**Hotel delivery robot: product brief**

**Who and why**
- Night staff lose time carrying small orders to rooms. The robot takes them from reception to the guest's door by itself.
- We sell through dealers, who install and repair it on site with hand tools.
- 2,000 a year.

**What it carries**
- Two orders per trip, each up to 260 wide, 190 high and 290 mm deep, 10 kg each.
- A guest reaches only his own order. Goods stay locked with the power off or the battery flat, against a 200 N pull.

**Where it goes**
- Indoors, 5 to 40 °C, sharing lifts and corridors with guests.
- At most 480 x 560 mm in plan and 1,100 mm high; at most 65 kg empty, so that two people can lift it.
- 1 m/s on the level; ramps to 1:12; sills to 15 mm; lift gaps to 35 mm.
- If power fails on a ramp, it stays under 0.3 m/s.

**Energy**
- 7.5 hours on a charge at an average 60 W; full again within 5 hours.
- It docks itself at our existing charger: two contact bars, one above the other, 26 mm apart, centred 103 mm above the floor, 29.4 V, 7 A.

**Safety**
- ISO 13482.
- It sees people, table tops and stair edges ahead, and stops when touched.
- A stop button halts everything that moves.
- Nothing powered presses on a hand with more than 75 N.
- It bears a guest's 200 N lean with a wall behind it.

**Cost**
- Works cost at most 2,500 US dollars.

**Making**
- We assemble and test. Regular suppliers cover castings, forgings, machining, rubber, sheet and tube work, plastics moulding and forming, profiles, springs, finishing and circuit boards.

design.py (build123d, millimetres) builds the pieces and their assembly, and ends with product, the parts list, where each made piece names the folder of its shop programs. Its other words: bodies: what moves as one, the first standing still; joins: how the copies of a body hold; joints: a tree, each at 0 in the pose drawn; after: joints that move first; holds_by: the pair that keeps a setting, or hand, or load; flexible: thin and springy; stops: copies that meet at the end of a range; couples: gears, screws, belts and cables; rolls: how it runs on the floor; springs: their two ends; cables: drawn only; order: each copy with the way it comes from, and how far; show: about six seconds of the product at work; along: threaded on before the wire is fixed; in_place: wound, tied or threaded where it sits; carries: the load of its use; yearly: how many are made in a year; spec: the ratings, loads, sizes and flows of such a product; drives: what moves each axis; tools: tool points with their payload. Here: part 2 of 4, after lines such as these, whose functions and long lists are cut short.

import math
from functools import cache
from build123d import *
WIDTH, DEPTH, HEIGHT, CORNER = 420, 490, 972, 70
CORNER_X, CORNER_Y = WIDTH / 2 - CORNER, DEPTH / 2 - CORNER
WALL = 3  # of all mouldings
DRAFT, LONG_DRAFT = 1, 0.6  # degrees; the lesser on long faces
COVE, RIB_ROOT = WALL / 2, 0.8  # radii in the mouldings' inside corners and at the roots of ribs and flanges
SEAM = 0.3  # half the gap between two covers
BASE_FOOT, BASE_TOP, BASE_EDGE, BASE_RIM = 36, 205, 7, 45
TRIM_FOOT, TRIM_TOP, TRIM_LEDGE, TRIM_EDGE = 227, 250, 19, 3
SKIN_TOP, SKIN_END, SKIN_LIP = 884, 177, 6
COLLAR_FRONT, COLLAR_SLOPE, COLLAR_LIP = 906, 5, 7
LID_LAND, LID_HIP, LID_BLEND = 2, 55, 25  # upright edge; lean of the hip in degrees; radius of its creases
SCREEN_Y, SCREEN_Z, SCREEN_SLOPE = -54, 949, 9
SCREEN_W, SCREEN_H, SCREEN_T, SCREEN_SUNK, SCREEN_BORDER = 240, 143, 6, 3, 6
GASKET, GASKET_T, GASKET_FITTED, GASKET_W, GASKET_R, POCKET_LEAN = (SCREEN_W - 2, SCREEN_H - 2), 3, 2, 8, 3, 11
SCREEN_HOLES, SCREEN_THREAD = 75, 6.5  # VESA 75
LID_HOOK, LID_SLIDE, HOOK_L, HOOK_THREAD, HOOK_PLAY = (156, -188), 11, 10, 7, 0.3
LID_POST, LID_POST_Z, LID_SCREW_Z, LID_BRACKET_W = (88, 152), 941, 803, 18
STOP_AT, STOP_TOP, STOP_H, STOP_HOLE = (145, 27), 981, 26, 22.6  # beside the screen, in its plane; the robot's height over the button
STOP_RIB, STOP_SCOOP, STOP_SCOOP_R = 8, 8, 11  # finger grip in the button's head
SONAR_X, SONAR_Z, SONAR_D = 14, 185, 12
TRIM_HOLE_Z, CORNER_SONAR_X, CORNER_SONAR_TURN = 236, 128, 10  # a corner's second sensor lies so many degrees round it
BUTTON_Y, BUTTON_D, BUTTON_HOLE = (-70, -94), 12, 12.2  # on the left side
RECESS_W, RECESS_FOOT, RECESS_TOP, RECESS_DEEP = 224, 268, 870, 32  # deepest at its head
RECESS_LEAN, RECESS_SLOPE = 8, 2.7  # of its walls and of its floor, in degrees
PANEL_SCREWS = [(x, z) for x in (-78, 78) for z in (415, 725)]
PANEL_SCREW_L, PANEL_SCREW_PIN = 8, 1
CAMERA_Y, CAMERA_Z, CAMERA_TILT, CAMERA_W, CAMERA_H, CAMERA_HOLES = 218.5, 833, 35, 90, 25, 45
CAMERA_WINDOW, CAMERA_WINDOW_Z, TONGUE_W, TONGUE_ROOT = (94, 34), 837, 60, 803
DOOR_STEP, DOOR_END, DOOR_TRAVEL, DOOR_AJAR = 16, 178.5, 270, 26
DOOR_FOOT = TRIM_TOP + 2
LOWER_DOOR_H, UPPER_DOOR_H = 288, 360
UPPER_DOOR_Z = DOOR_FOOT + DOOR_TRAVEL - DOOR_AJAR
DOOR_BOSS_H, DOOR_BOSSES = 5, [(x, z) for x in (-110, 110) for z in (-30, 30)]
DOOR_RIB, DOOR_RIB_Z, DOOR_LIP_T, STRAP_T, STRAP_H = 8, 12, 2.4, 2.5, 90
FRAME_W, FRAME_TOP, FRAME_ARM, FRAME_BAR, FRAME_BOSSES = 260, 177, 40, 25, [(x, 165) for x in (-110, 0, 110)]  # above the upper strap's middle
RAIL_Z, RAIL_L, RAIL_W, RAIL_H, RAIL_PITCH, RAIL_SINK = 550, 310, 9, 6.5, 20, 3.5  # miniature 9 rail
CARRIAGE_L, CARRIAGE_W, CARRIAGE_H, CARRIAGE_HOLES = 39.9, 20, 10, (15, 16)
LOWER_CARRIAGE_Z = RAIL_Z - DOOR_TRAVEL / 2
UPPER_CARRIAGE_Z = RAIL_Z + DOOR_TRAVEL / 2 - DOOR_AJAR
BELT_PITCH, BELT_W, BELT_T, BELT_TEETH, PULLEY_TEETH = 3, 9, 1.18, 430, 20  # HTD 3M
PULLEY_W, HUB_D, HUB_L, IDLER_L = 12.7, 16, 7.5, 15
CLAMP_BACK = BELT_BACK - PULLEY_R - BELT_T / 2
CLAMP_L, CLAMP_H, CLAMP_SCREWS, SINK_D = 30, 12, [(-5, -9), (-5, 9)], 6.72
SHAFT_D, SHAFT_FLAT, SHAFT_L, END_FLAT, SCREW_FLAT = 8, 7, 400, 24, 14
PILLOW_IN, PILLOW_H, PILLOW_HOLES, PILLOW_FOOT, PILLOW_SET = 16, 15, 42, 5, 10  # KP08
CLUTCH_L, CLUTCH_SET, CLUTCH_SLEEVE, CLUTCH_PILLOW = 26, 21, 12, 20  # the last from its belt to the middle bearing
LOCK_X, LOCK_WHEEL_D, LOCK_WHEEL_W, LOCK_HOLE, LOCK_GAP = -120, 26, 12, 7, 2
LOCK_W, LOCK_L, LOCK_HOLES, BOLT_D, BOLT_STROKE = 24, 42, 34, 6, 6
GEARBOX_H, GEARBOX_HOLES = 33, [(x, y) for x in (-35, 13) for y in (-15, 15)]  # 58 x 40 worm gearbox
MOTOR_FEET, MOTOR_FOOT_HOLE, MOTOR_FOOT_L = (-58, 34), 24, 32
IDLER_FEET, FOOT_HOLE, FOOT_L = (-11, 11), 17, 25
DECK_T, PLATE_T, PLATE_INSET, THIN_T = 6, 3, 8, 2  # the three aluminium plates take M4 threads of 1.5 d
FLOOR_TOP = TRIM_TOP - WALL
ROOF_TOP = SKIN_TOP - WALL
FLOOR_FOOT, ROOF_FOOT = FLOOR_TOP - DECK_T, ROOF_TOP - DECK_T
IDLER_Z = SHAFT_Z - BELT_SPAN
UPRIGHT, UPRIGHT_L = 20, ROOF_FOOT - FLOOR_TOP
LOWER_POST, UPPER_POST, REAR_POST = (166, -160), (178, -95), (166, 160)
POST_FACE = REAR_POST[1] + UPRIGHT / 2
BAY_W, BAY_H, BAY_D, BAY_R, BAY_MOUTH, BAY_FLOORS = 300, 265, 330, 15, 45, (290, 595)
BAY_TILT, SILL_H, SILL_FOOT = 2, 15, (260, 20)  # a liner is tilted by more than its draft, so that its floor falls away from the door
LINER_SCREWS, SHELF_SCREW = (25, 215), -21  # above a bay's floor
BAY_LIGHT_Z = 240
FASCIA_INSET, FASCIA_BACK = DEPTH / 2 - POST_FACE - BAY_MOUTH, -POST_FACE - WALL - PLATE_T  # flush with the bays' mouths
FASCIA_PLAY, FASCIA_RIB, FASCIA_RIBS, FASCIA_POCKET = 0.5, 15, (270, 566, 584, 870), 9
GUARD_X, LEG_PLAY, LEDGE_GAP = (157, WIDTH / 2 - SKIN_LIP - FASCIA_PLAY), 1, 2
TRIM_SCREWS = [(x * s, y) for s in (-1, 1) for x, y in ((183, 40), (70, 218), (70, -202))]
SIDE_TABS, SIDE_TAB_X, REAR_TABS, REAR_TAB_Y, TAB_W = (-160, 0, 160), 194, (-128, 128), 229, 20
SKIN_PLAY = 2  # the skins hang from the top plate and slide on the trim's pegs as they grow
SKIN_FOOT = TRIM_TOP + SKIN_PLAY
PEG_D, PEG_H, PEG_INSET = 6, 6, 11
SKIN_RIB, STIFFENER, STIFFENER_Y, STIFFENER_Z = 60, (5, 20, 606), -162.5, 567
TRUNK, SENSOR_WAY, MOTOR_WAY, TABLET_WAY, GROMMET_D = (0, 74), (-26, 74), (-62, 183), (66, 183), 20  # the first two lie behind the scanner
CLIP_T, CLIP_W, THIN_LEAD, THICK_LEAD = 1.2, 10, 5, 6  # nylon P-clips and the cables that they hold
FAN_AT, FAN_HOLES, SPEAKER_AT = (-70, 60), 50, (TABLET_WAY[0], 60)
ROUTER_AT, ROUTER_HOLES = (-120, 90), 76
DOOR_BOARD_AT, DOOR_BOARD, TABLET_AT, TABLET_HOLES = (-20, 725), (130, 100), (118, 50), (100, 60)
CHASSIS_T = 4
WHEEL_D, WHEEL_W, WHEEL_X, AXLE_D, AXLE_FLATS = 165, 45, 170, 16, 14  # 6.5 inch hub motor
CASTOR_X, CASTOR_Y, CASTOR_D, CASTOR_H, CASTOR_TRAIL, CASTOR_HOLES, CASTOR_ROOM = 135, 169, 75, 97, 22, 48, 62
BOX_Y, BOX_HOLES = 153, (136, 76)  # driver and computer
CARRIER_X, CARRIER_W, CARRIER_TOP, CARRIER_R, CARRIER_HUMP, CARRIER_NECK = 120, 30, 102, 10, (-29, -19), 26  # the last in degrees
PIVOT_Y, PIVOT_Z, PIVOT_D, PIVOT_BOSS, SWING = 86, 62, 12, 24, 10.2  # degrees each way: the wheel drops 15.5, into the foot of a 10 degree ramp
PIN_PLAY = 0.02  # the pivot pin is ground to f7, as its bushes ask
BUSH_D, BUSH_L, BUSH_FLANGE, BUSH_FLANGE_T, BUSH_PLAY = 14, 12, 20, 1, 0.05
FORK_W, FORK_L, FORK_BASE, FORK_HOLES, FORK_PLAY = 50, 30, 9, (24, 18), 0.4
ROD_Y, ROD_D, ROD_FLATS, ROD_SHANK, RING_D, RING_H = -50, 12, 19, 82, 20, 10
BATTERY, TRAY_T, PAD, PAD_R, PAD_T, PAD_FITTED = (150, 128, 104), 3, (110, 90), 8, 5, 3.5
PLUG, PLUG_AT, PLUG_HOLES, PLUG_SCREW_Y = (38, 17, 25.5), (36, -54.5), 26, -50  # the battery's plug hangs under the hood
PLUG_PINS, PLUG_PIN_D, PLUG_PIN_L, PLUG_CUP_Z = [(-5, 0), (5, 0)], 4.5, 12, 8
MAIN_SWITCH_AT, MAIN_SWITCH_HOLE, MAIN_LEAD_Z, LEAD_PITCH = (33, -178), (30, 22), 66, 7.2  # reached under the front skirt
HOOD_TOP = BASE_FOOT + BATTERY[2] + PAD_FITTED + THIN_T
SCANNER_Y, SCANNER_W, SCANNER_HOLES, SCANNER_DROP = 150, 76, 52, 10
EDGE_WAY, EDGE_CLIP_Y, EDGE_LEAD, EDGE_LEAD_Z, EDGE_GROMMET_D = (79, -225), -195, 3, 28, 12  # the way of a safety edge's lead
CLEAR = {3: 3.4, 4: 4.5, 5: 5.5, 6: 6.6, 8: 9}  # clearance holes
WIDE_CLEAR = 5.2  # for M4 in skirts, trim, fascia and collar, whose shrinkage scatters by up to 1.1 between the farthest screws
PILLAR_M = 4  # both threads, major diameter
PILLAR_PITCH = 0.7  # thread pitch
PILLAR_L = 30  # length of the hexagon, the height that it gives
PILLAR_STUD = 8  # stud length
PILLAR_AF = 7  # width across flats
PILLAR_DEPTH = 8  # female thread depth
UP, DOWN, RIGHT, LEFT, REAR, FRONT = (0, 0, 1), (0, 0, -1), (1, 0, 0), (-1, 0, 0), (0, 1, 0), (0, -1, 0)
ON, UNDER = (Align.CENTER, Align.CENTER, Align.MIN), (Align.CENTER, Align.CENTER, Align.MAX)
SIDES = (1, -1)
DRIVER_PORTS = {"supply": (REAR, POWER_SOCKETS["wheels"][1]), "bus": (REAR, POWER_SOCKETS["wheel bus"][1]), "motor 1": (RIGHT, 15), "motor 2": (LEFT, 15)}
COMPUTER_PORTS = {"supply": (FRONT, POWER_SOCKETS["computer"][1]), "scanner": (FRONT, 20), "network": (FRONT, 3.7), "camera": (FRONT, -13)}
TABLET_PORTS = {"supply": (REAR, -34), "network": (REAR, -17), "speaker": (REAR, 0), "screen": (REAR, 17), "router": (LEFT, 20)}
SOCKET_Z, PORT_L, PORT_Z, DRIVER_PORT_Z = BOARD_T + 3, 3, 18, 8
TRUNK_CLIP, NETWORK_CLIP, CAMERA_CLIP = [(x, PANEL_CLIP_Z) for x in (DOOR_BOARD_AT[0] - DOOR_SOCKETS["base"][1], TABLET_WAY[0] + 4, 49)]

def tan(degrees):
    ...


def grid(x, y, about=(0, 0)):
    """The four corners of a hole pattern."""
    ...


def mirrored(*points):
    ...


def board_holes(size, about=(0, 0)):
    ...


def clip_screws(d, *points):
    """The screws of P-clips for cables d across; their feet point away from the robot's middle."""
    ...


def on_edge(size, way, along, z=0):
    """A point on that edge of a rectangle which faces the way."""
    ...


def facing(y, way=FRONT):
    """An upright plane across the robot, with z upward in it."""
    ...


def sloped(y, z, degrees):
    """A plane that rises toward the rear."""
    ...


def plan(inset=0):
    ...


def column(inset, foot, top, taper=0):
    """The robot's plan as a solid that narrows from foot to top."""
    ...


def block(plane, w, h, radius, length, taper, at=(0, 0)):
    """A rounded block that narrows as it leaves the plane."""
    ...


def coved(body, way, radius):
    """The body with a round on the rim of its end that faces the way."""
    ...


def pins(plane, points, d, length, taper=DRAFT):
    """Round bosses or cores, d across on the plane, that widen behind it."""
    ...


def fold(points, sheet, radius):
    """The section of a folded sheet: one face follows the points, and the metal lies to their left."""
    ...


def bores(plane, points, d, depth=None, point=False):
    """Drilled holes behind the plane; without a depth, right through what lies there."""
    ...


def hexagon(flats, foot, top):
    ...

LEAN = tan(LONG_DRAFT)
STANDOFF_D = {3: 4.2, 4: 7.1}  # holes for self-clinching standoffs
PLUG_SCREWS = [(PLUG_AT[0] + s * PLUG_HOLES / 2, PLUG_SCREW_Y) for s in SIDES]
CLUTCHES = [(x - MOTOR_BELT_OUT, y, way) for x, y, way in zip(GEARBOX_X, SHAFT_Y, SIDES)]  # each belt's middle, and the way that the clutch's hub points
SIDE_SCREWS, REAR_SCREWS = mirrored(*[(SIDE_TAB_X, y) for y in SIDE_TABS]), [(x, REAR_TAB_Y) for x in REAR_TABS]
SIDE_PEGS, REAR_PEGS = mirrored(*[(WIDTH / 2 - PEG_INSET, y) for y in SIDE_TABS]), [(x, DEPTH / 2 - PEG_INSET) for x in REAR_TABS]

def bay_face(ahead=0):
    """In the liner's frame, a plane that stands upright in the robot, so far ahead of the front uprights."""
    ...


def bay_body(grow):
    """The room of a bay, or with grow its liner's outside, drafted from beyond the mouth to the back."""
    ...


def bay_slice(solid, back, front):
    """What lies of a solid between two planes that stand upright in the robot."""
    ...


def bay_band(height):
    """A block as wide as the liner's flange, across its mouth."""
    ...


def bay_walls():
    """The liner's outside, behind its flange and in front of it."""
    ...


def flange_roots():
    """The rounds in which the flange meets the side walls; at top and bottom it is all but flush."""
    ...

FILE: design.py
def make_bay_liner():
    """Its origin lies on the bay's floor, at the back of its flange; y is the way that it leaves the mould."""
    screws = [bay_face(WALL / 2).from_local_coords((REAR_POST[0], z)) for z in LINER_SCREWS]
    with BuildPart() as liner:
        add(bay_walls())
        add(bay_slice(bay_band(BAY_H + 2 * WALL + 0.8), 0, WALL))
        add(flange_roots())
        add(bay_body(0), mode=Mode.SUBTRACT)
        add(bores(Plane.XZ, mirrored(*[(screw.X, screw.Z) for screw in screws]), CLEAR[4]), mode=Mode.SUBTRACT)
        add(bores(Plane.XZ, [(0, BAY_LIGHT_Z)], 8), mode=Mode.SUBTRACT)  # for the light's lead
    return liner.part


def make_bay_sill():
    """Drawn in the liner's frame: a lip across the mouth, on a foot that is bonded to the floor."""
    with BuildPart() as sill:
        with BuildSketch(Plane.YZ) as lip:
            with Locations((-BAY_MOUTH, -SILL_H)):
                Rectangle(WALL, 2 * SILL_H, align=Align.MIN)
            fillet(lip.vertices().group_by(Axis.X)[-1].sort_by(Axis.Y)[-1], WALL / 2)
        extrude(amount=BAY_W, both=True)
        add(block(facing(WALL - BAY_MOUTH, REAR), SILL_FOOT[0], 2 * WALL + 4, 2.5, SILL_FOOT[1], 2, (0, -WALL)))
        fillet(sill.faces().filter_by(Axis.Y).sort_by(Axis.Y)[1].inner_wires().edges(), COVE)
        add(bay_body(0), mode=Mode.INTERSECT)
    return sill.part


LINER_HOLES = [floor + z for floor in BAY_FLOORS for z in LINER_SCREWS]
FASCIA_SCREWS, GUARD_SCREWS = [mirrored(*[(LOWER_POST[0], z) for z in heights]) for heights in (LINER_HOLES[::3], LINER_HOLES[1:3])]
FASCIA_FOOT, FASCIA_TOP = TRIM_TOP + FASCIA_PLAY, ROOF_FOOT - FASCIA_PLAY


def fascia_pockets():
    """The heads of its screws lie sunk in these, clear of the doors."""
    return pins(facing(FASCIA_BACK - WALL, REAR), FASCIA_SCREWS, FASCIA_POCKET, BAY_MOUTH)


def make_fascia():
    """It closes the tower round both bays, behind the doors"""
    face, grow = FASCIA_INSET - DEPTH / 2, WALL + FASCIA_PLAY
    with BuildPart() as fascia:
        add(column(FASCIA_INSET, FASCIA_FOOT, FASCIA_TOP))
        add(column(FASCIA_INSET + WALL, FASCIA_FOOT, FASCIA_TOP), mode=Mode.SUBTRACT)
        split(bisect_by=facing(FASCIA_BACK), keep=Keep.TOP)
        for z in FASCIA_RIBS:
            add(block(facing(face + WALL, REAR), 2 * CORNER_X - 2, 1.8, 0.5, FASCIA_RIB, 0.5, (0, z)))
        add(pins(facing(FASCIA_BACK, REAR), FASCIA_SCREWS, FASCIA_POCKET + 5, BAY_MOUTH))
        add(column(FASCIA_INSET, FASCIA_FOOT, FASCIA_TOP), mode=Mode.INTERSECT)
        add([fascia_pockets(), bores(Plane.XZ, FASCIA_SCREWS, WIDE_CLEAR)], mode=Mode.SUBTRACT)
        for floor in BAY_FLOORS:  # a window for each liner's mouth
            middle = (0, floor + BAY_H / 2 + BAY_MOUTH * tan(BAY_TILT))
            add(block(facing(face, REAR), BAY_W + 2 * grow, BAY_H + 2 * grow, BAY_R + grow, 3 * WALL, -DRAFT, middle), mode=Mode.SUBTRACT)
    return fascia.part


def make_slot_guard():
    """It closes the gap between the liners and a side skin, but for a narrow slot for each door's carrier; the left one is turned over."""
    slot = DOOR_TRAVEL + STRAP_H + 4 * LEG_PLAY
    with BuildPart() as guard:
        with BuildSketch(facing(PLATE_T / 2)):
            with Locations((sum(GUARD_X) / 2, (FASCIA_FOOT + FASCIA_TOP) / 2)):
                RectangleRounded(GUARD_X[1] - GUARD_X[0], FASCIA_TOP - FASCIA_FOOT, 2)
            for post, width in ((LOWER_POST, STRAP_T + 2 * LEG_PLAY), (UPPER_POST, UPRIGHT)):  # the outer slot is open toward the skin
                with Locations((strap_side(post) - LEG_PLAY, RAIL_Z)):
                    RectangleRounded(width, slot, 1.5, align=(Align.MIN, Align.CENTER), mode=Mode.SUBTRACT)
            for heights, d in ((LINER_HOLES, CLEAR[4]), ([floor + SHELF_SCREW for floor in BAY_FLOORS], 9)):  # the wider ones clear the shelves' screws
                with Locations(*[(LOWER_POST[0], z) for z in heights]):
                    Circle(d / 2, mode=Mode.SUBTRACT)
        extrude(amount=PLATE_T)
    return guard.part


PANEL_FIXINGS = mirrored(*[(REAR_POST[0], BAY_FLOORS[1] + z) for z in LINER_SCREWS])
PANEL_CLIP_SCREWS = clip_screws(THICK_LEAD, TRUNK_CLIP) + clip_screws(THIN_LEAD, NETWORK_CLIP, CAMERA_CLIP)
LID_SCREWS = mirrored((LID_POST[0], LID_SCREW_Z))
CAMERA_FACE = Plane((0, CAMERA_Y, CAMERA_Z), LEFT, (0, 1, -tan(CAMERA_TILT)))
CAMERA_SCREWS = mirrored((CAMERA_HOLES / 2, 0))


def make_electronics_panel():
    """A tongue at its head leans back and carries the camera."""
    face, back = POST_FACE + THIN_T, CAMERA_FACE.offset(-CAMERA_H)
    tip = back.from_local_coords((0, 8))
    knee = (face, tip.Z - (tip.Y - face) / tan(CAMERA_TILT))
    with BuildPart() as panel:
        with BuildSketch(facing(face)):
            with Locations((0, BAY_FLOORS[1] + sum(LINER_SCREWS) / 2)):
                RectangleRounded(2 * REAR_POST[0] + 18, LINER_SCREWS[1] - LINER_SCREWS[0] + 18, 6)
            with Locations((0, TONGUE_ROOT)):  # leads pass on both sides of the tongue
                RectangleRounded(2 * TONGUE_W, TONGUE_W, 3, align=(Align.CENTER, Align.MIN), mode=Mode.SUBTRACT)
            with Locations(*LID_SCREWS):
                SlotCenterToCenter(3, CLEAR[4], rotation=90, mode=Mode.SUBTRACT)
        extrude(amount=THIN_T)
        with BuildSketch(Plane.YZ):
            add(fold([(face, TONGUE_ROOT), knee, (tip.Y, tip.Z)], THIN_T, THIN_T))
        extrude(amount=TONGUE_W / 2, both=True)
        add(bores(back, CAMERA_SCREWS, CLEAR[4], THIN_T), mode=Mode.SUBTRACT)
        for points, d in ((PANEL_FIXINGS, CLEAR[4]), (board_holes(DOOR_BOARD, DOOR_BOARD_AT), STANDOFF_D[3]), (PANEL_CLIP_SCREWS, STANDOFF_D[4])):
            add(bores(Plane.XZ, points, d), mode=Mode.SUBTRACT)
    return panel.part


# ======== Doors and their drives
def door_skin(inset, height):
    with BuildPart() as skin:
        add(column(inset, 0, height))
        add(column(inset + WALL, 0, height), mode=Mode.SUBTRACT)
        split(bisect_by=facing(-DOOR_END), keep=Keep.TOP)
    return skin.part


def door_rib(inset, thick, z):
    """A rib with its rounded root, on a strip of the door's wall."""
    back = facing(inset + WALL - DEPTH / 2, REAR)
    with BuildPart() as rib:
        add(block(back, 2 * CORNER_X, thick + 2 * WALL, 0.5, -WALL / 2, 0, (0, z)))
        add(block(back, 2 * CORNER_X - 2, thick, 0.5, DOOR_RIB, 0.5, (0, z)))
        fillet(rib.faces().filter_by(Axis.Y).sort_by(Axis.Y)[1].inner_wires().edges(), RIB_ROOT)
    return rib.part


def door_ledge():
    """It bridges the gap from the upper door to the fascia, so that nothing drops behind the open door; only one door opens at a time"""
    root, z = WALL - DEPTH / 2, UPPER_DOOR_H - DOOR_RIB_Z
    half = [(y, DOOR_LIP_T / 2 + (root - y) * LEAN) for y in (-DEPTH / 2, -DOOR_END)]
    with BuildPart() as ledge:
        with BuildSketch(Plane.YZ):
            Polygon(*[(y, z + s * t) for s in SIDES for y, t in half[::-s]], align=None)
        extrude(amount=WIDTH / 2, both=True)
        add(column(WALL / 2, 0, UPPER_DOOR_H) - column(FASCIA_INSET - LEDGE_GAP, 0, UPPER_DOOR_H), mode=Mode.INTERSECT)
        with BuildSketch():  # it clears the liner's flat mouth, whose sides stand out of the fascia's round corners
            RectangleRounded(BAY_W + 2 * (WALL + FASCIA_PLAY + LEDGE_GAP), 2 * (POST_FACE + BAY_MOUTH + LEDGE_GAP), 2 * LEDGE_GAP)
        extrude(amount=UPPER_DOOR_H, mode=Mode.SUBTRACT)
        add(door_skin(0, UPPER_DOOR_H))
        fillet(ledge.edges(Select.NEW).filter_by_position(Axis.Y, -DEPTH / 2, -DOOR_END - WALL), RIB_ROOT)
    return ledge.part


def door_panel(inset, height, strap, fixed_at, head):
    """A door that stands on z = 0, with its carrier's middle at the height strap; head stiffens its upper edge."""
    seat = inset + WALL + DOOR_BOSS_H - DEPTH / 2
    bosses = [(x, strap + z) for x, z in fixed_at]
    with BuildPart() as door:
        add(door_skin(inset, height))
        add(pins(facing(seat, REAR), bosses, 8, DOOR_BOSS_H + 1))
        add(bores(facing(seat, REAR), bosses, 4, DOOR_BOSS_H + 0.5), mode=Mode.SUBTRACT)  # for M3 inserts
        add([door_rib(inset, DOOR_LIP_T, DOOR_LIP_T / 2), head])  # a lip widens the edge that comes down
        add(column(inset, 0, height), mode=Mode.INTERSECT)
    return door.part


def make_upper_door():
    return door_panel(0, UPPER_DOOR_H, UPPER_CARRIAGE_Z - UPPER_DOOR_Z, DOOR_BOSSES + FRAME_BOSSES, door_ledge())


def make_lower_door():
    return door_panel(DOOR_STEP, LOWER_DOOR_H, LOWER_CARRIAGE_Z - DOOR_FOOT, DOOR_BOSSES, door_rib(DOOR_STEP, 1.8, LOWER_DOOR_H - DOOR_RIB_Z))


def strap_side(post):
    return post[0] + UPRIGHT / 2 + CARRIAGE_H


def strap_front(inset):
    return inset + WALL + DOOR_BOSS_H + STRAP_T - DEPTH / 2


def door_strap(inset, post):
    """A strap that runs behind the door, from one carriage round to the other; its slots let the two belts be timed."""
    x, y, end = strap_side(post), strap_front(inset), post[1] + CLAMP_BACK + 4
    with BuildPart() as strap:
        with BuildSketch():
            add(fold([(x, end), (x, y), (-x, y), (-x, end)], STRAP_T, CORNER - inset - 10))
        extrude(amount=STRAP_H / 2, both=True)
        add(bores(Plane.XZ, DOOR_BOSSES, CLEAR[3]), mode=Mode.SUBTRACT)
        with BuildSketch(Plane.YZ):
            with Locations(*[(post[1] + CLAMP_BACK + k, z) for k, z in CLAMP_SCREWS]):
                SlotCenterToCenter(BELT_PITCH, CLEAR[3], rotation=90)
        extrude(amount=WIDTH, both=True, mode=Mode.SUBTRACT)
    return strap.part


def upper_strap():
    """A frame rises from the strap and backs the door's top edge."""
    with BuildPart() as strap:
        add(door_strap(0, UPPER_POST))
        with BuildSketch(facing(strap_front(0))):
            with Locations((0, (FRAME_TOP + STRAP_H / 2) / 2 - 4)):
                RectangleRounded(FRAME_W, FRAME_TOP - STRAP_H / 2 + 8, 6)
            with Locations((0, (FRAME_TOP - FRAME_BAR + STRAP_H / 2) / 2)):
                RectangleRounded(FRAME_W - 2 * FRAME_ARM, FRAME_TOP - FRAME_BAR - STRAP_H / 2, 20, mode=Mode.SUBTRACT)
            with Locations(*FRAME_BOSSES):
                Circle(CLEAR[3] / 2, mode=Mode.SUBTRACT)
        extrude(amount=STRAP_T)
    return strap.part


def carriage_screws(post):
    """The mouths of their holes, on the outside of both legs."""
    return [Plane((s * (strap_side(post) + STRAP_T), y, z), z_dir=(s, 0, 0)) for s in SIDES for y, z in grid(*CARRIAGE_HOLES, (post[1], 0))]


def door_carrier(strap, post):
    """Countersunk screws centre it on its carriages, so that the door can't settle askew."""
    with BuildPart() as carrier:
        add(strap)
        with Locations(*carriage_screws(post)):
            CounterSinkHole(CLEAR[3] / 2, SINK_D / 2, STRAP_T, 90)
    return carrier.part


def make_upper_door_carrier():
    return door_carrier(upper_strap(), UPPER_POST)


def make_lower_door_carrier():
    return door_carrier(door_strap(DOOR_STEP, LOWER_POST), LOWER_POST)


CLAMP_FLOOR = 2.2

def clamp_jaw(front, back, teeth=False):
    """One jaw of the belt clamp, drafted toward its tip."""
    def outline(inset):
        end = CLAMP_L / 2 - inset
        gaps = [(front + inset + y, BELT_PITCH * k + z) for k in range(-4, 5) for y, z in ((0, -1 - inset), (1.2, -0.55 - inset), (1.2, 0.55 + inset), (0, 1 + inset))]
        return [(front + inset, -end), *(gaps if teeth else []), (front + inset, end), (back - inset, end), (back - inset, -end)]

    with BuildPart() as jaw:
        for z, inset in ((CLAMP_FLOOR - CLAMP_H, 0), (0, 0.1)):
            with BuildSketch(Plane.XY.offset(z)):
                Polygon(*outline(inset), align=None)
        loft(ruled=True)
    return jaw.part


def make_belt_clamp():
    """The belt runs along y through the origin, and the carrier closes the groove at z = 0."""
    grip = BELT_T / 2 - 0.05
    with BuildPart() as clamp:
        add(block(Plane.XY.offset(-CLAMP_H), 14, CLAMP_L + 1, 1, CLAMP_FLOOR, 0, (-2.3, 0)))
        add([clamp_jaw(-2.8, -grip), clamp_jaw(grip, 3.8, teeth=True)])
        add(pins(Plane.XY, CLAMP_SCREWS, 6.4, CLAMP_H - 1))
        add(pins(Plane((0, 0, CLAMP_FLOOR - CLAMP_H), RIGHT, DOWN), CLAMP_SCREWS, 2.25, CLAMP_H, 0.5), mode=Mode.SUBTRACT)
    return clamp.part


def make_idler_bracket():
    """Its origin is the heel, on the tower floor; the slot sets the belt's tension."""
    axle = IDLER_Z - FLOOR_TOP
    guard = axle + 18
    with BuildPart() as bracket:
        with BuildSketch(Plane.XZ):
            add(fold([(-FOOT_L, 0), (0, 0), (0, guard - PLATE_T)], PLATE_T, PLATE_T))
        extrude(amount=19, both=True)
        with BuildSketch(Plane.XZ):  # a tongue between the belt's runs keeps fingers out of the nip
            add(fold([(0, axle), (0, guard), (IDLER_L, guard)], PLATE_T, PLATE_T))
        extrude(amount=6, both=True)
        with BuildSketch(Plane.YZ):
            with Locations((0, axle)):
                SlotCenterToCenter(10, CLEAR[5], rotation=90)
        extrude(amount=-PLATE_T, mode=Mode.SUBTRACT)
        add(bores(Plane.XY, [(-FOOT_HOLE, y) for y in IDLER_FEET], CLEAR[4]), mode=Mode.SUBTRACT)
    return bracket.part


def make_motor_bracket():
    """Lies on the gearbox's face, with the shaft along z and y upward; the slots in its feet set the belt's tension."""
    root = 2 * PLATE_T - PILLOW_H
    with BuildPart() as bracket:
        with BuildSketch():
            with Locations((sum(MOTOR_FEET) / 2, (root + 22) / 2)):
                Rectangle(MOTOR_FEET[1] - MOTOR_FEET[0] + 16, 22 - root)
            with Locations((-11, 0)):
                RectangleRounded(60, 42, 3)  # the tongue reaches down through the top plate
        extrude(amount=PLATE_T)
        for x in MOTOR_FEET:
            with BuildSketch(Plane((x, 0, 0), REAR, RIGHT)):
                add(fold([(-PILLOW_H, MOTOR_FOOT_L), (-PILLOW_H, 0), (0, 0)], PLATE_T, PLATE_T))
            extrude(amount=8, both=True)
        add(bores(Plane.XY, GEARBOX_HOLES, CLEAR[4]), mode=Mode.SUBTRACT)
        add(bores(Plane.XY, [(0, 0)], 14), mode=Mode.SUBTRACT)
        with BuildSketch(Plane.XZ):
            with Locations(*[(x, MOTOR_FOOT_HOLE) for x in MOTOR_FEET]):
                SlotCenterToCenter(BELT_PITCH, CLEAR[4])
        extrude(amount=PILLOW_H, mode=Mode.SUBTRACT)
    return bracket.part


SHAFT_PLAY = 0.02
MIDDLE_FLATS = sorted(SHAFT_L / 2 + x for x in (LOCK_X, *[x + way * CLUTCH_SET for x, _, way in CLUTCHES]))  # from the shaft's left end


def make_door_shaft():
    """It runs right across the robot, and has flats for the set screws of either door's pulleys, lock wheel and clutch."""
    with BuildPart() as shaft:
        Cylinder((SHAFT_D - SHAFT_PLAY) / 2, SHAFT_L, align=ON)
        chamfer(shaft.edges().filter_by(GeomType.CIRCLE), 0.5)
        for places, length in (((0, SHAFT_L), 2 * END_FLAT), (MIDDLE_FLATS, SCREW_FLAT)):
            with Locations(*[(0, SHAFT_FLAT, z) for z in places]):
                Box(SHAFT_D, SHAFT_D, length, mode=Mode.SUBTRACT)
    return shaft.part


def make_lock_wheel():
    """The bolt drops into its notch, along x, as the door shuts; the set screw, along y, bears on the shaft's flat."""
    rim, middle = LOCK_WHEEL_D / 2, LOCK_WHEEL_W / 2
    with BuildPart() as wheel:
        with BuildSketch():
            Circle(rim)
            Circle(SHAFT_D / 2, mode=Mode.SUBTRACT)  # H7
        extrude(amount=LOCK_WHEEL_W)
        chamfer(wheel.edges().filter_by(GeomType.CIRCLE), 0.5)
        with BuildSketch(Plane.YZ.offset(rim)):  # the notch's round end bars opening; its greased floor lifts the bolt when a door is pushed toward shut
            SlotCenterPoint((rim, middle), (0, middle), LOCK_HOLE)
        extrude(amount=-BOLT_STROKE, mode=Mode.SUBTRACT)
        add(bores(facing(rim, REAR), [(0, middle)], 4, rim), mode=Mode.SUBTRACT)
    return wheel.part


# ======== Tower covers
TRIM_FLARE = (TRIM_TOP - TRIM_FOOT) * tan(DRAFT)


def on_trim(corner, degrees):
    """A place on the trim's face, seen from a point on the line of its corners' centres, so many degrees from the rear toward the right."""
    way = Vector(REAR).rotate(Axis.Z, -degrees)
    return Plane(Vector(*corner, TRIM_HOLE_Z) + way * (CORNER + (TRIM_TOP - TRIM_HOLE_Z) * tan(DRAFT)), Vector(UP).cross(way), way + Vector(0, 0, tan(DRAFT)))


TRIM_SONARS = [*[on_trim((s * SONAR_X, CORNER_Y), 0) for s in SIDES],  # three pairs; each sensor ranges by itself
               *[on_trim((s * x, CORNER_Y), s * turn) for s in SIDES for x, turn in ((CORNER_SONAR_X, 0), (CORNER_X, CORNER_SONAR_TURN))]]
TRIM_BUTTONS = [on_trim((-CORNER_X, y), -90) for y in BUTTON_Y]
TRIM_HOLES = [(face, SONAR_D) for face in TRIM_SONARS] + [(face, BUTTON_HOLE) for face in TRIM_BUTTONS]


@cache
def trim_body(inset):
    with BuildPart() as body:
        add(column(inset - TRIM_FLARE, TRIM_FOOT, TRIM_TOP - inset, DRAFT))
        fillet(body.faces().sort_by(Axis.Z)[-1].edges(), max(TRIM_EDGE - inset, 1))
    return body.part


def trim_moulding():
    with BuildPart() as trim:
        add(trim_body(0))
        add(trim_body(WALL), mode=Mode.SUBTRACT)
        with BuildSketch(Plane.XY.offset(FLOOR_TOP)):
            add(plan(TRIM_LEDGE))
            with Locations((0, FASCIA_BACK + PLATE_T)):  # in front the ledge reaches under the fascia
                Rectangle(WIDTH, DEPTH, align=(Align.CENTER, Align.MAX), mode=Mode.SUBTRACT)
            add(plan(FASCIA_INSET + WALL + 1))
            for x, y in TRIM_SCREWS:  # ears
                outward = Vector(math.copysign(10, x), 0) if abs(y) < CORNER_Y else Vector(0, math.copysign(10, y))
                SlotCenterPoint(Vector(x, y) + outward, (x, y), 16, mode=Mode.SUBTRACT)
        extrude(amount=WALL, mode=Mode.SUBTRACT)
        add(bores(Plane.XY, TRIM_SCREWS, WIDE_CLEAR), mode=Mode.SUBTRACT)
        add(pins(Plane.XY.offset(TRIM_TOP + PEG_H), SIDE_PEGS + REAR_PEGS, PEG_D - 0.3, PEG_H))  # locate the skins
        add(pins(Plane((0, 0, TRIM_TOP - 0.5), RIGHT, DOWN), [(x, -y) for x, y in SIDE_PEGS + REAR_PEGS], 2.2, PEG_H + 1), mode=Mode.SUBTRACT)
    return trim.part


def make_trim():
    with BuildPart() as trim:
        add(trim_moulding())
        add([bores(face.offset(1), [(0, 0)], d, WALL + 2) for face, d in TRIM_HOLES], mode=Mode.SUBTRACT)
    return trim.part


SKIN_H, SKIN_MID = SKIN_TOP - SKIN_FOOT, (SKIN_TOP + SKIN_FOOT) / 2
PEG_HOLE, PEG_LIFT = PEG_D + 0.2, PEG_H - SKIN_PLAY + 0.5


@cache
def side_body():
    with BuildPart() as body:
        add(block(Plane.YZ.offset(WIDTH / 2 - SKIN_LIP), 2 * SKIN_END, SKIN_H, 1.5, SKIN_LIP, DRAFT, (0, SKIN_MID)))
        chamfer(body.faces().sort_by(Axis.X)[-1].edges(), 0.6)
    return body.part


def side_hollow():
    return block(Plane.YZ.offset(WIDTH / 2 - SKIN_LIP), 2 * (SKIN_END - WALL), SKIN_H - 2 * WALL, 1.5, SKIN_LIP - WALL, DRAFT, (0, SKIN_MID))


def side_moulding():
    """Drawn on the right; the left one is turned half round."""
    inner = WIDTH / 2 - WALL
    with BuildPart() as skin:
        add(side_body())
        add(side_hollow(), mode=Mode.SUBTRACT)
        with Locations((inner, 0, SKIN_MID)):  # ribs; none lies across the way of the door's carrier
            with Locations(*[(0, k * SKIN_RIB, 0) for k in range(-2, 3)]):
                Box(4, 1.6, SKIN_H - WALL)
            with Locations(*[(0, 0, z) for z in (-170, 0, 170)]):
                Box(4, 2 * SKIN_RIB, 1.6)
        for y in SIDE_TABS:  # tabs for the top plate's screws and the trim's pegs
            for z, x in ((ROOF_TOP, SIDE_TAB_X), (SKIN_FOOT, WIDTH / 2 - PEG_INSET)):
                add(tab(Plane((WIDTH / 2 - SKIN_LIP, y, z + WALL / 2), REAR, LEFT), WIDTH / 2 - SKIN_LIP - x + 7))
    return skin.part


def tab(root, length):
    """A lug of the wall's thickness that leaves the plane, drafted."""
    with BuildPart() as lug:
        with BuildSketch(root):
            Rectangle(TAB_W, WALL)
        extrude(amount=length, taper=0.5)
    return lug.part


def make_side_skin():
    with BuildPart() as skin:
        add(side_moulding())
        add(bores(Plane.XY.offset(SKIN_TOP), SIDE_SCREWS[::2], CLEAR[4], WALL), mode=Mode.SUBTRACT)
        add(bores(Plane.XY.offset(SKIN_FOOT + WALL), SIDE_PEGS[::2], PEG_HOLE, WALL), mode=Mode.SUBTRACT)
    return skin.part


def make_skin_stiffener():
    """A flat bar, taped inside the free front edge of a side skin."""
    with BuildPart() as bar:
        Box(*STIFFENER)
    return bar.part


RECESS_H, RECESS_MID = RECESS_TOP - RECESS_FOOT, (0, (RECESS_TOP + RECESS_FOOT) / 2)
PANEL_POINTS = [(x, z - RECESS_MID[1]) for x, z in PANEL_SCREWS]


def recess_depth(z):
    return RECESS_DEEP - (RECESS_TOP - z) * tan(RECESS_SLOPE)


RECESS_PLANE = Plane((0, DEPTH / 2 - recess_depth(RECESS_MID[1]), RECESS_MID[1]), LEFT, (0, 1, tan(RECESS_SLOPE)))  # its floor


def recess(grow=0):
    """A wedge that runs out toward its foot."""
    with BuildPart() as room:
        add(block(facing(DEPTH / 2), RECESS_W + 2 * grow, RECESS_H + 2 * grow, 12 + grow, RECESS_DEEP + grow + 1, RECESS_LEAN, RECESS_MID))
        split(bisect_by=RECESS_PLANE.offset(-grow), keep=Keep.TOP)
    return coved(room.part, FRONT, COVE + grow)


def recess_floor(inset):
    """The floor's outline about its middle, so far inside the walls."""
    foot, top = [inset + recess_depth(z) * tan(RECESS_LEAN) for z in (RECESS_FOOT, RECESS_TOP)]
    right = [(RECESS_W / 2 - foot, foot - RECESS_H / 2), (RECESS_W / 2 - top, RECESS_H / 2 - top)]
    with BuildSketch() as outline:
        Polygon(*right, *[(-x, z) for x, z in right[::-1]], align=None)
        fillet(outline.vertices(), 11)
    return outline.sketch


def rear_moulding():
    with BuildPart() as skin:
        add(column(0, SKIN_FOOT, SKIN_TOP))
        add(column(WALL, SKIN_FOOT, SKIN_TOP), mode=Mode.SUBTRACT)
        split(bisect_by=facing(SKIN_END + 2 * SEAM, REAR), keep=Keep.TOP)
        add(recess(WALL))
        fillet(skin.faces().filter_by(Axis.Y).sort_by(Axis.Y)[-2].inner_wires().edges(), COVE)
        add(recess(), mode=Mode.SUBTRACT)
        with BuildSketch(facing(DEPTH / 2)):  # service opening with four ears
            with Locations(RECESS_MID):
                add(recess_floor(10))
            for x, z in PANEL_SCREWS:
                SlotCenterPoint((x + math.copysign(15, x), z), (x, z), 20, mode=Mode.SUBTRACT)
        extrude(amount=RECESS_DEEP + 2 * WALL, mode=Mode.SUBTRACT)
        for x, z in PANEL_SCREWS:  # cored bosses
            end = facing(DEPTH / 2 - recess_depth(z) - 7)
            add(pins(end, [(x, z)], 10, 5))
            add(bores(end, [(x, z)], 4, 10), mode=Mode.SUBTRACT)
        for x in REAR_TABS:
            for z, y in ((ROOF_TOP, REAR_TAB_Y), (SKIN_FOOT, DEPTH / 2 - PEG_INSET)):
                add(tab(Plane((x, DEPTH / 2 - WALL, z + WALL / 2), RIGHT, FRONT), DEPTH / 2 - WALL - y + 7))
    return skin.part


def make_rear_skin():
    with BuildPart() as skin:
        add(rear_moulding())
        add(bores(RECESS_PLANE, PANEL_POINTS, 5, 10), mode=Mode.SUBTRACT)  # for M4 inserts
        add(bores(Plane.XY.offset(SKIN_TOP), REAR_SCREWS, CLEAR[4], WALL), mode=Mode.SUBTRACT)
        add(bores(Plane.XY.offset(SKIN_FOOT + WALL), REAR_PEGS, PEG_HOLE, WALL), mode=Mode.SUBTRACT)
    return skin.part


def make_rear_panel():
    with BuildPart() as panel:
        with BuildSketch(RECESS_PLANE):
            add(recess_floor(COVE))
            with Locations((0, CAMERA_WINDOW_Z - RECESS_MID[1])):
                RectangleRounded(*CAMERA_WINDOW, 4, mode=Mode.SUBTRACT)
            with Locations(*PANEL_POINTS):
                Circle(CLEAR[4] / 2, mode=Mode.SUBTRACT)
        extrude(amount=WALL)
    return panel.part


LID_SEAT = sloped(0, COLLAR_FRONT + DEPTH / 2 * tan(COLLAR_SLOPE), COLLAR_SLOPE)
SCREEN_PLANE = sloped(SCREEN_Y, SCREEN_Z, SCREEN_SLOPE)
POCKET_DEEP = SCREEN_SUNK + SCREEN_T + GASKET_FITTED
HOOK_SEAT = ROOF_FOOT - HOOK_PLAY + HOOK_L
LID_BOSSES = [(mirrored(LID_HOOK), HOOK_SEAT + PILLAR_L), (mirrored(LID_POST), LID_POST_Z)]  # places and the height of their ends


def make_collar():
    rise = HEIGHT - SKIN_TOP
    with BuildPart() as collar:
        add(column(0, SKIN_TOP, HEIGHT, LONG_DRAFT))
        add(column(WALL + 0.4 - (rise - WALL) * LEAN, HEIGHT, SKIN_TOP + WALL, LONG_DRAFT), mode=Mode.SUBTRACT)
        split(bisect_by=LID_SEAT, keep=Keep.BOTTOM)
        with BuildSketch(Plane.XY.offset(SKIN_TOP)):  # lip and ears
            add(plan(COLLAR_LIP))
            for x, y in SIDE_SCREWS + REAR_SCREWS:
                outward = Vector(math.copysign(10, x), 0) if abs(y) < CORNER_Y else Vector(0, 10)
                SlotCenterPoint(Vector(x, y) + outward, (x, y), 16, mode=Mode.SUBTRACT)
        extrude(amount=WALL, mode=Mode.SUBTRACT)
        add(bores(Plane.XY, SIDE_SCREWS + REAR_SCREWS, WIDE_CLEAR), mode=Mode.SUBTRACT)
    return collar.part


@cache
def lid_body(inset):
    """A hipped roof on the collar: the screen's facet rises to a level back."""
    w, d, r = WIDTH - 0.8 - 2 * inset, DEPTH + 1 - 2 * inset, CORNER - inset
    land = 0 if inset else LID_LAND
    lean = land * tan(8)
    with BuildPart() as roof:
        add(block(LID_SEAT.offset(land), w - 2 * lean, d - 2 * lean, r - lean, 42, LID_HIP))
        with BuildSketch(Plane.YZ) as side:
            front, top = SCREEN_PLANE.offset(-inset).from_local_coords((0, -DEPTH / 2)), HEIGHT - inset
            ridge = (front.Y + (top - front.Z) / tan(SCREEN_SLOPE), top)
            Polygon((front.Y, SKIN_TOP - 20), (DEPTH, SKIN_TOP - 20), (DEPTH, top), ridge, (front.Y, front.Z), align=None)
            fillet(side.vertices().sort_by_distance(ridge)[0], 8 * LID_BLEND - inset)
        extrude(amount=WIDTH, both=True, mode=Mode.INTERSECT)
        on_top = [f for f in roof.faces() if f.normal_at().Z > 0.98]
        creases = [e for f in on_top for e in f.edges() if sum(e in g.edges() for g in on_top) == 1]
        fillet(creases, LID_BLEND - inset)
        if land:
            add(block(LID_SEAT, w, d, r, land, 8))
    return roof.part


def lid_pocket(grow=0):
    """The screen's seat; its walls lean so that they leave the mould upward."""
    over = -1.5 if grow else 1
    flare = 1 + grow + (POCKET_DEEP + over) * tan(POCKET_LEAN)
    pocket = block(SCREEN_PLANE.offset(over), SCREEN_W + 2 * flare, SCREEN_H + 2 * flare, 2 + flare, -(POCKET_DEEP + over + grow), POCKET_LEAN)
    return coved(pocket, DOWN, COVE + grow)


def lid_bosses():
    """Bosses for M4 inserts"""
    with BuildPart() as bosses:
        for points, z in LID_BOSSES:
            add(pins(Plane((0, 0, z), RIGHT, DOWN), [(x, -y) for x, y in points], 10, HEIGHT - z))
            add(pins(Plane.XY.offset(HEIGHT), points, 5 - 2 * (HEIGHT - z) * tan(0.5), HEIGHT - z, 0.5), mode=Mode.SUBTRACT)
    return bosses.part


def make_lid():
    """It hooks into the top plate at the front; two screws behind the rear panel free it."""
    with BuildPart() as lid:
        add(lid_body(0))
        add(lid_body(WALL) - lid_bosses(), mode=Mode.SUBTRACT)
        add(lid_pocket(WALL))
        fillet(lid.edges(Select.NEW), COVE)
        add(lid_pocket(), mode=Mode.SUBTRACT)
        add(block(SCREEN_PLANE.offset(-POCKET_DEEP - WALL - 1), 168, 98, 8, WALL + 2, POCKET_LEAN), mode=Mode.SUBTRACT)  # for the screen's back
        stop = SCREEN_PLANE.from_local_coords((*STOP_AT, -WALL / 2))
        add(bores(Plane.XY, [(stop.X, stop.Y)], STOP_HOLE), mode=Mode.SUBTRACT)  # upright, to leave the mould, and so wider than the leaning button
    return lid.part


def make_lid_bracket():
    """Its origin is the heel; the leg hangs from the lid in front of the electronics panel, and is screwed to it from the rear."""
    boss, screw = LID_POST[1] - POST_FACE, LID_SCREW_Z - LID_POST_Z
    with BuildPart() as bracket:
        with BuildSketch(Plane.YZ):
            add(fold([(0, screw - 8), (0, 0), (boss - 8, 0)], PLATE_T, PLATE_T))
        extrude(amount=LID_BRACKET_W / 2, both=True)
        add(bores(Plane.XY, [(0, boss)], CLEAR[4]), mode=Mode.SUBTRACT)
        add(bores(Plane.XZ, [(0, screw)], 4), mode=Mode.SUBTRACT)
    return bracket.part


def make_screen_strap():
    """It lies under the lid and on the screen's back, and so sets the gasket's squeeze."""
    with BuildPart() as strap:
        with BuildSketch():
            RectangleRounded(20, GASKET[1], 4)
            with GridLocations(0, SCREEN_HOLES, 1, 2):
                Circle(CLEAR[4] / 2, mode=Mode.SUBTRACT)
        extrude(amount=-PLATE_T)
    return strap.part


def make_screen_gasket():
    """Drawn at its free thickness; the screen presses a third off it."""
    with BuildPart() as gasket:
        with BuildSketch():
            RectangleRounded(*GASKET, GASKET_R)
            RectangleRounded(*[size - 2 * GASKET_W for size in GASKET], GASKET_R, mode=Mode.SUBTRACT)
        extrude(amount=GASKET_T)
    return gasket.part


def turned(points):
    """A solid of revolution about z, from its (radius, z) outline."""
    with BuildPart() as body:
        with BuildSketch(Plane.XZ):
            Polygon(*points, align=None)
        revolve(axis=Axis.Z)
    return body.part


def tube(d, bore, foot, top):
    return turned([(bore / 2, foot), (d / 2, foot), (d / 2, top), (bore / 2, top)])


AXLE_SHOULDER, AXLE_END = CARRIER_X + CARRIER_W / 2 - WHEEL_X, CARRIER_X - CARRIER_W / 2 - 1 - WHEEL_X
RIM_D, STATOR_D, STATOR_SLOTS, HUB_BEARINGS = 132, 112, 27, (-15, 13)


def make_hub_stator():
    with BuildPart() as stator:
        add(turned([(4, AXLE_END), (AXLE_D / 2, AXLE_END), (AXLE_D / 2, AXLE_SHOULDER), (11, AXLE_SHOULDER), (11, -23.5), (8.5, -23.5),
                    (8.5, -3), (34, -3), (34, -12), (STATOR_D / 2, -12), (STATOR_D / 2, 12), (34, 12), (34, 1), (8.5, 1), (8.5, 18), (0, 18), (0, -30), (4, -30)]))
        for z in HUB_BEARINGS:  # inner rings of two 6003 bearings
            add(tube(23, 17, z - 5, z + 5))
        with PolarLocations(48, STATOR_SLOTS):
            Box(14, 6, 24, mode=Mode.SUBTRACT)
        with Locations(*[(0, s * AXLE_FLATS, AXLE_SHOULDER) for s in SIDES]):
            Box(AXLE_D, AXLE_FLATS, 40, align=UNDER, mode=Mode.SUBTRACT)
    return stator.part


def make_hub_winding():
    with BuildPart() as winding:
        with PolarLocations(48, STATOR_SLOTS):
            Box(13.8, 5.8, 25)
        add([tube(110, 82, 12, 17), tube(110, 82, -17, -12)])
    return winding.part


def make_hub_encoder():
    """A ring of Hall sensors on the stator's web, with the head that reads the code ring."""
    with BuildPart() as encoder:
        add(tube(64, 40, 1, 2.6))
        add(block(Plane.XY.offset(2.6), 10, 8, 1, 4.6, 0, (0, 25)))
    return encoder.part


def make_hub_code_ring():
    return tube(54, 42, 8, 11)


def make_hub_rotor():
    half = WHEEL_W / 2
    return turned([(8.8, -half), (RIM_D / 2, -half), (RIM_D / 2, half), (0, half), (0, 19), (14, 19), (14, 18), (17.5, 18), (17.5, 8), (21, 8), (21, 19.5),
                   (60, 19.5), (60, -19.5), (21, -19.5), (21, -10), (17.5, -10), (17.5, -20), (14, -20), (14, -20.5), (8.8, -20.5)])


def make_hub_magnets():
    return tube(120, STATOR_D + 1.2, -12, 12)


def make_hub_bearing():
    return tube(35, 23.06, -5, 5)


def make_hub_tyre():
    with BuildPart() as tyre:
        add(tube(WHEEL_D, RIM_D, -WHEEL_W / 2, WHEEL_W / 2))
        fillet(tyre.edges().filter_by(GeomType.CIRCLE).sort_by(SortBy.RADIUS)[-2:], 9)
        add([tube(WHEEL_D + 2, WHEEL_D - 5, z - 1.5, z + 1.5) for z in (-9, 0, 9)], mode=Mode.SUBTRACT)  # tread
    return tyre.part


CASTOR_PLATE_T, CASTOR_AXLE = 2, (-CASTOR_TRAIL, 0, CASTOR_D / 2 - CASTOR_H)


def make_castor_plate():
    with BuildPart() as plate:
        add(block(Plane.XY, CASTOR_HOLES + 14, CASTOR_HOLES + 14, 6, -CASTOR_PLATE_T, 0))
        add(turned([(0, -2), (18, -2), (18, -5.9), (4, -5.9), (4, -12.1), (7, -12.1), (6, -14), (0, -14)]))  # upper race and king pin
        add(bores(Plane.XY, grid(CASTOR_HOLES, CASTOR_HOLES), 6.5), mode=Mode.SUBTRACT)
    return plate.part


def make_castor_fork():
    with BuildPart() as fork:
        with BuildSketch(Plane.XZ):
            with Locations((CASTOR_AXLE[0], CASTOR_AXLE[2])):
                Circle(8)
            with Locations((0, -14)):
                Rectangle(40, 8)
            make_hull()
        extrude(amount=14.5, both=True)
        with Locations((0, 0, -12)):
            Box(100, 25, 100, align=UNDER, mode=Mode.SUBTRACT)
        add(tube(40, 8.2, -10, -6))  # lower race
        Cylinder(4.1, 30, mode=Mode.SUBTRACT)
        with Locations(Location(CASTOR_AXLE, (90, 0, 0))):
            Cylinder(3, 36)
    return fork.part


def make_castor_wheel():
    with BuildPart() as wheel:
        with Locations(Location(CASTOR_AXLE, (90, 0, 0))):
            Cylinder(CASTOR_D / 2, 22)
        fillet(wheel.edges().filter_by(GeomType.CIRCLE), 4)
        with Locations(Location(CASTOR_AXLE, (90, 0, 0))):
            Cylinder(11, 24.6)
            Cylinder(3.05, 30, mode=Mode.SUBTRACT)
    return wheel.part


def make_bush():
    """Its origin lies under its flange."""
    bore, out, length = (PIVOT_D + BUSH_PLAY) / 2, BUSH_D / 2 + 0.02, BUSH_L - BUSH_FLANGE_T  # sold for a press fit in H7
    return turned([(bore, -length), (out - 0.3, -length), (out, 0.6 - length), (out, 0), (BUSH_FLANGE / 2, 0), (BUSH_FLANGE / 2, BUSH_FLANGE_T),
                   (bore + 0.5, BUSH_FLANGE_T), (bore, BUSH_FLANGE_T - 0.5)])


def make_pivot_pin():
    with BuildPart() as pin:
        Cylinder((PIVOT_D - PIN_PLAY) / 2, FORK_W)
        chamfer(pin.edges().filter_by(GeomType.CIRCLE), 1)
    return pin.part


def make_stop_ring():
    return tube(RING_D, ROD_D - 0.4, 0, RING_H)


PLUG_FOOT = HOOD_TOP - THIN_T - PLUG[2]


def make_battery():
    """Its socket looks up from a step in its front edge."""
    step = Plane((*PLUG_AT, PLUG_FOOT - BASE_FOOT))
    with BuildPart() as battery:
        Box(*BATTERY, align=ON)
        fillet(battery.edges(), 4)
        add(block(step, PLUG[0] + 4, PLUG[1] + 4, 0.5, PLUG[2], 0), mode=Mode.SUBTRACT)
        add(bores(step, PLUG_PINS, PLUG_PIN_D, PLUG_PIN_L + 2), mode=Mode.SUBTRACT)
    return battery.part


PLUG_THREADS = [(x - PLUG_AT[0], y - PLUG_AT[1]) for x, y in PLUG_SCREWS]


def make_plug_pin():
    """It floats in the plug, and finds the battery's socket as the hatch is raised; its lead is soldered to the arm."""
    with BuildPart() as pin:
        Cylinder(PLUG_PIN_D / 2, PLUG_PIN_L, align=UNDER)
        chamfer(pin.edges().group_by(Axis.Z)[0], 1.5)
        Box(6, 6, PLUG_CUP_Z + 3, align=ON)
        add(bores(facing(-PLUG[1] / 2), [(0, PLUG_CUP_Z)], 5, PLUG[1] / 2))
    return pin.part


def make_battery_plug():
    with BuildPart() as plug:
        add(block(Plane.XY, *PLUG[:2], 2, PLUG[2], 0))
        add([Pos(x, y) * make_plug_pin() for x, y in PLUG_PINS], mode=Mode.SUBTRACT)
        add(bores(Plane.XY.offset(PLUG[2]), PLUG_THREADS, 3, 6), mode=Mode.SUBTRACT)
    return plug.part


def make_main_switch():
    """Its bezel lies on z = 0; two barbs catch behind the chassis plate."""
    w, d = [size - 0.2 for size in MAIN_SWITCH_HOLE]
    with BuildPart() as switch:
        add([block(Plane.XY, w, d, 1, -25, 0), block(Plane.XY, w + 3, d + 3, 2, 2, 0), block(Plane.XY.offset(2), w - 6, d - 5, 2, 3, 10)])
        with BuildSketch(Plane.XZ):
            Polygon(*[(s * x, z) for s in SIDES for x, z in ((w / 2, -12), (w / 2 + 0.7, -CHASSIS_T - 0.05))[::s]], align=None)
        extrude(amount=4, both=True)
        with Locations(*[(s * LEAD_PITCH, 0, -25) for s in SIDES]):
            Box(0.8, 6.3, 10, align=UNDER)  # 6.3 mm tabs
    return switch.part


FLANGE_T = 2


def case_size(holes):
    return holes[0] - 14, holes[1] + 14


def finned_box(holes, screw, height, ports, port_z=PORT_Z):
    """An aluminium case with cooling ribs, sockets and a flange at each end."""
    w, d = case_size(holes)
    with BuildPart() as case:
        add(block(Plane.XY, holes[0] + 12, d, 3, FLANGE_T, 0))
        Box(w, d, height, align=ON)
        with Locations((0, 0, height)):
            with GridLocations(10, 0, w // 10 - 1, 1):
                Box(5, d, 8, mode=Mode.SUBTRACT)
        for way, along in ports.values():
            add(block(Plane(on_edge((w, d), way, along, port_z), UP, way), 9, 14, 1, PORT_L, 0))
        add(bores(Plane.XY, grid(*holes), CLEAR[screw]), mode=Mode.SUBTRACT)
    return case.part


def make_wheel_driver():
    return finned_box(BOX_HOLES, 4, 30, DRIVER_PORTS, DRIVER_PORT_Z)


def make_computer():
    return finned_box(BOX_HOLES, 4, 42, COMPUTER_PORTS)


def make_screen_computer():
    return finned_box(TABLET_HOLES, 3, 28, TABLET_PORTS)


def make_router():
    with BuildPart() as router:
        add(block(Plane.XY, ROUTER_HOLES + 12, 20, 4, FLANGE_T, 0))
        add(block(Plane.XY, ROUTER_HOLES - 14, 80, 4, 24, 0))
        with Locations(*[(s * 20, 30, 24) for s in SIDES]):
            Cylinder(4.5, 45, align=ON)  # stub aerials
        add(bores(Plane.XY, mirrored((ROUTER_HOLES / 2, 0)), CLEAR[4]), mode=Mode.SUBTRACT)
    return router.part


def make_scanner():
    with BuildPart() as scanner:
        add(block(Plane.XY, SCANNER_W, SCANNER_W, 14, 17, 0))
        add(turned([(0, 17), (35, 17), (35, 25), (34, 25), (33, 35), (34, 35), (34, 37), (32, 39), (0, 39)]))
        add(bores(Plane.XY.offset(6), grid(SCANNER_HOLES, SCANNER_HOLES), 3, 6), mode=Mode.SUBTRACT)
    return scanner.part


def make_scanner_spacer():
    return tube(8, 4.3, 0, SCANNER_DROP)


def make_camera():
    """It looks along z from its origin, and sees from 5 degrees above the level to the floor 200 ahead of the robot."""
    with BuildPart() as camera:
        add(block(Plane.XY, CAMERA_W, CAMERA_H, 8, -CAMERA_H, 0))
        add(bores(Plane.XY, [(x, 0) for x in (-30, -8, 20, 33)], 8, 1), mode=Mode.SUBTRACT)
        add(bores(Plane.XY.offset(6 - CAMERA_H), CAMERA_SCREWS, 4, 6), mode=Mode.SUBTRACT)
    return camera.part


SONAR_L, BUTTON_L, STOP_L, STOP_TRAVEL = 16, 19, 34, 4


def make_sonar():
    r, barb = SONAR_D / 2, -WALL - 0.1
    return turned([(0, -SONAR_L), (r, -SONAR_L), (r, barb - 3), (r + 0.6, barb), (r, barb), (r, 0), (7, 0), (6.5, 0.8), (5, 0.8), (5, 0.3), (0, 0.3)])


def make_button():
    return turned([(0, -BUTTON_L), (3.5, -BUTTON_L), (3.5, -14), (BUTTON_D / 2, -14), (BUTTON_D / 2, 0), (7, 0), (6.5, 1.5), (4.5, 1.5), (4.5, 1.8), (0, 1.8)])


def make_stop_body():
    return turned([(0, -STOP_L), (10, -STOP_L), (10, -13), (11, -13), (11, 0), (14.7, 0), (14.7, 7), (13.7, 8), (9.1, 8), (9.1, -6), (0, -6)])

def make_stop_head():
    with BuildPart() as head:
        add(turned([(0, STOP_TRAVEL - 6), (9, STOP_TRAVEL - 6), (9, 14), (20, 14), (20, STOP_H), (0, STOP_H)]))
        fillet(head.edges().group_by(Axis.Z)[-1], 7)
        add(bores(Plane.XY.offset(STOP_H), mirrored((STOP_RIB / 2 + STOP_SCOOP_R, 0)), 2 * STOP_SCOOP_R, STOP_SCOOP), mode=Mode.SUBTRACT)  # finger and thumb twist the rib between
    return head.part


def snap_bushing(d, panel):
    r, under = d / 2, -panel - 0.1
    return turned([(r - 2, 2), (r + 2, 2), (r + 2.5, 0), (r - 0.05, 0), (r - 0.05, under), (r + 0.5, under), (r - 0.5, under - 3), (r - 1.5, under - 3), (r - 1.5, 0), (r - 2, 0.5)])


def make_grommet():
    return snap_bushing(GROMMET_D, DECK_T)


def make_small_grommet():
    return snap_bushing(EDGE_GROMMET_D, CHASSIS_T)


def cable_clip(d):
    """A P-clip, closed round its cable."""
    r = d / 2 + CLIP_T
    screw = clip_screws(d, (0, 0))
    with BuildPart() as clip:
        with BuildSketch(Plane.XZ):
            Rectangle(screw[0][0] + CLIP_W / 2, 2 * CLIP_T, align=Align.MIN)
            with Locations((0, r)):
                Circle(r)
                Circle(d / 2, mode=Mode.SUBTRACT)
        extrude(amount=CLIP_W / 2, both=True)
        add(bores(Plane.XY, screw, 4.4), mode=Mode.SUBTRACT)
    return clip.part


def make_small_clip():
    return cable_clip(THIN_LEAD)


def make_large_clip():
    return cable_clip(THICK_LEAD)


def make_edge_clip():
    return cable_clip(EDGE_LEAD)


def make_pillar_standoff():
    up, down = (Align.CENTER, Align.CENTER, Align.MIN), (Align.CENTER, Align.CENTER, Align.MAX)
    with BuildPart() as standoff:
        Cylinder(0.59 * PILLAR_AF, PILLAR_L, align=up)
        chamfer(standoff.edges().filter_by(GeomType.CIRCLE), 0.08 * PILLAR_AF)  # turned ends, which cut the hexagon's corners
        with BuildSketch():
            RegularPolygon(PILLAR_AF / 2, 6, major_radius=False, rotation=30)
        extrude(amount=PILLAR_L, mode=Mode.INTERSECT)
        with Locations((0, 0, PILLAR_L)):
            Cylinder(PILLAR_M / 2, PILLAR_DEPTH, align=down, mode=Mode.SUBTRACT)  # female thread, at its major diameter
        Cylinder(PILLAR_M / 2 - 0.65 * PILLAR_PITCH, 1.5 * PILLAR_PITCH, align=down)  # undercut
        with Locations((0, 0, -1.5 * PILLAR_PITCH)):
            Cylinder(PILLAR_M / 2, PILLAR_STUD - 1.5 * PILLAR_PITCH, align=down)  # stud
        chamfer(standoff.edges().group_by(Axis.Z)[0], 0.6 * PILLAR_PITCH)
    return standoff.part


def make_lid_hook():
    with BuildPart() as screw:
        add([tube(4, 0, -HOOK_THREAD, -2), tube(3, 0, -2, 0), tube(5, 0, 0, HOOK_L), tube(9, 0, HOOK_L, HOOK_L + 4)])
        add(hexagon(2.5, HOOK_L + 2, HOOK_L + 4), mode=Mode.SUBTRACT)
    return screw.part


def make_security_screw():
    """An ISO 7380 button head; the pin in its socket keeps out all but the staff's hollow key"""
    with BuildPart() as screw:
        add(fastener(f"ISO7380 M4x{PANEL_SCREW_L}"))
        Cylinder(PANEL_SCREW_PIN / 2, HEADS["ISO7380"][4][1], align=ON)
    return screw.part


FAN_H = 15


def make_fan():
    with BuildPart() as fan:
        add(block(Plane.XY, 60, 60, 4, FAN_H, 0))
        add(tube(57, 29, 0, FAN_H), mode=Mode.SUBTRACT)
        with Locations((0, 0, FAN_H / 2)):
            with PolarLocations(21, 7):
                Box(16, 1.2, 12, rotation=(45, 0, 0))
        add(bores(Plane.XY, grid(FAN_HOLES, FAN_HOLES), 4.3), mode=Mode.SUBTRACT)
    return fan.part
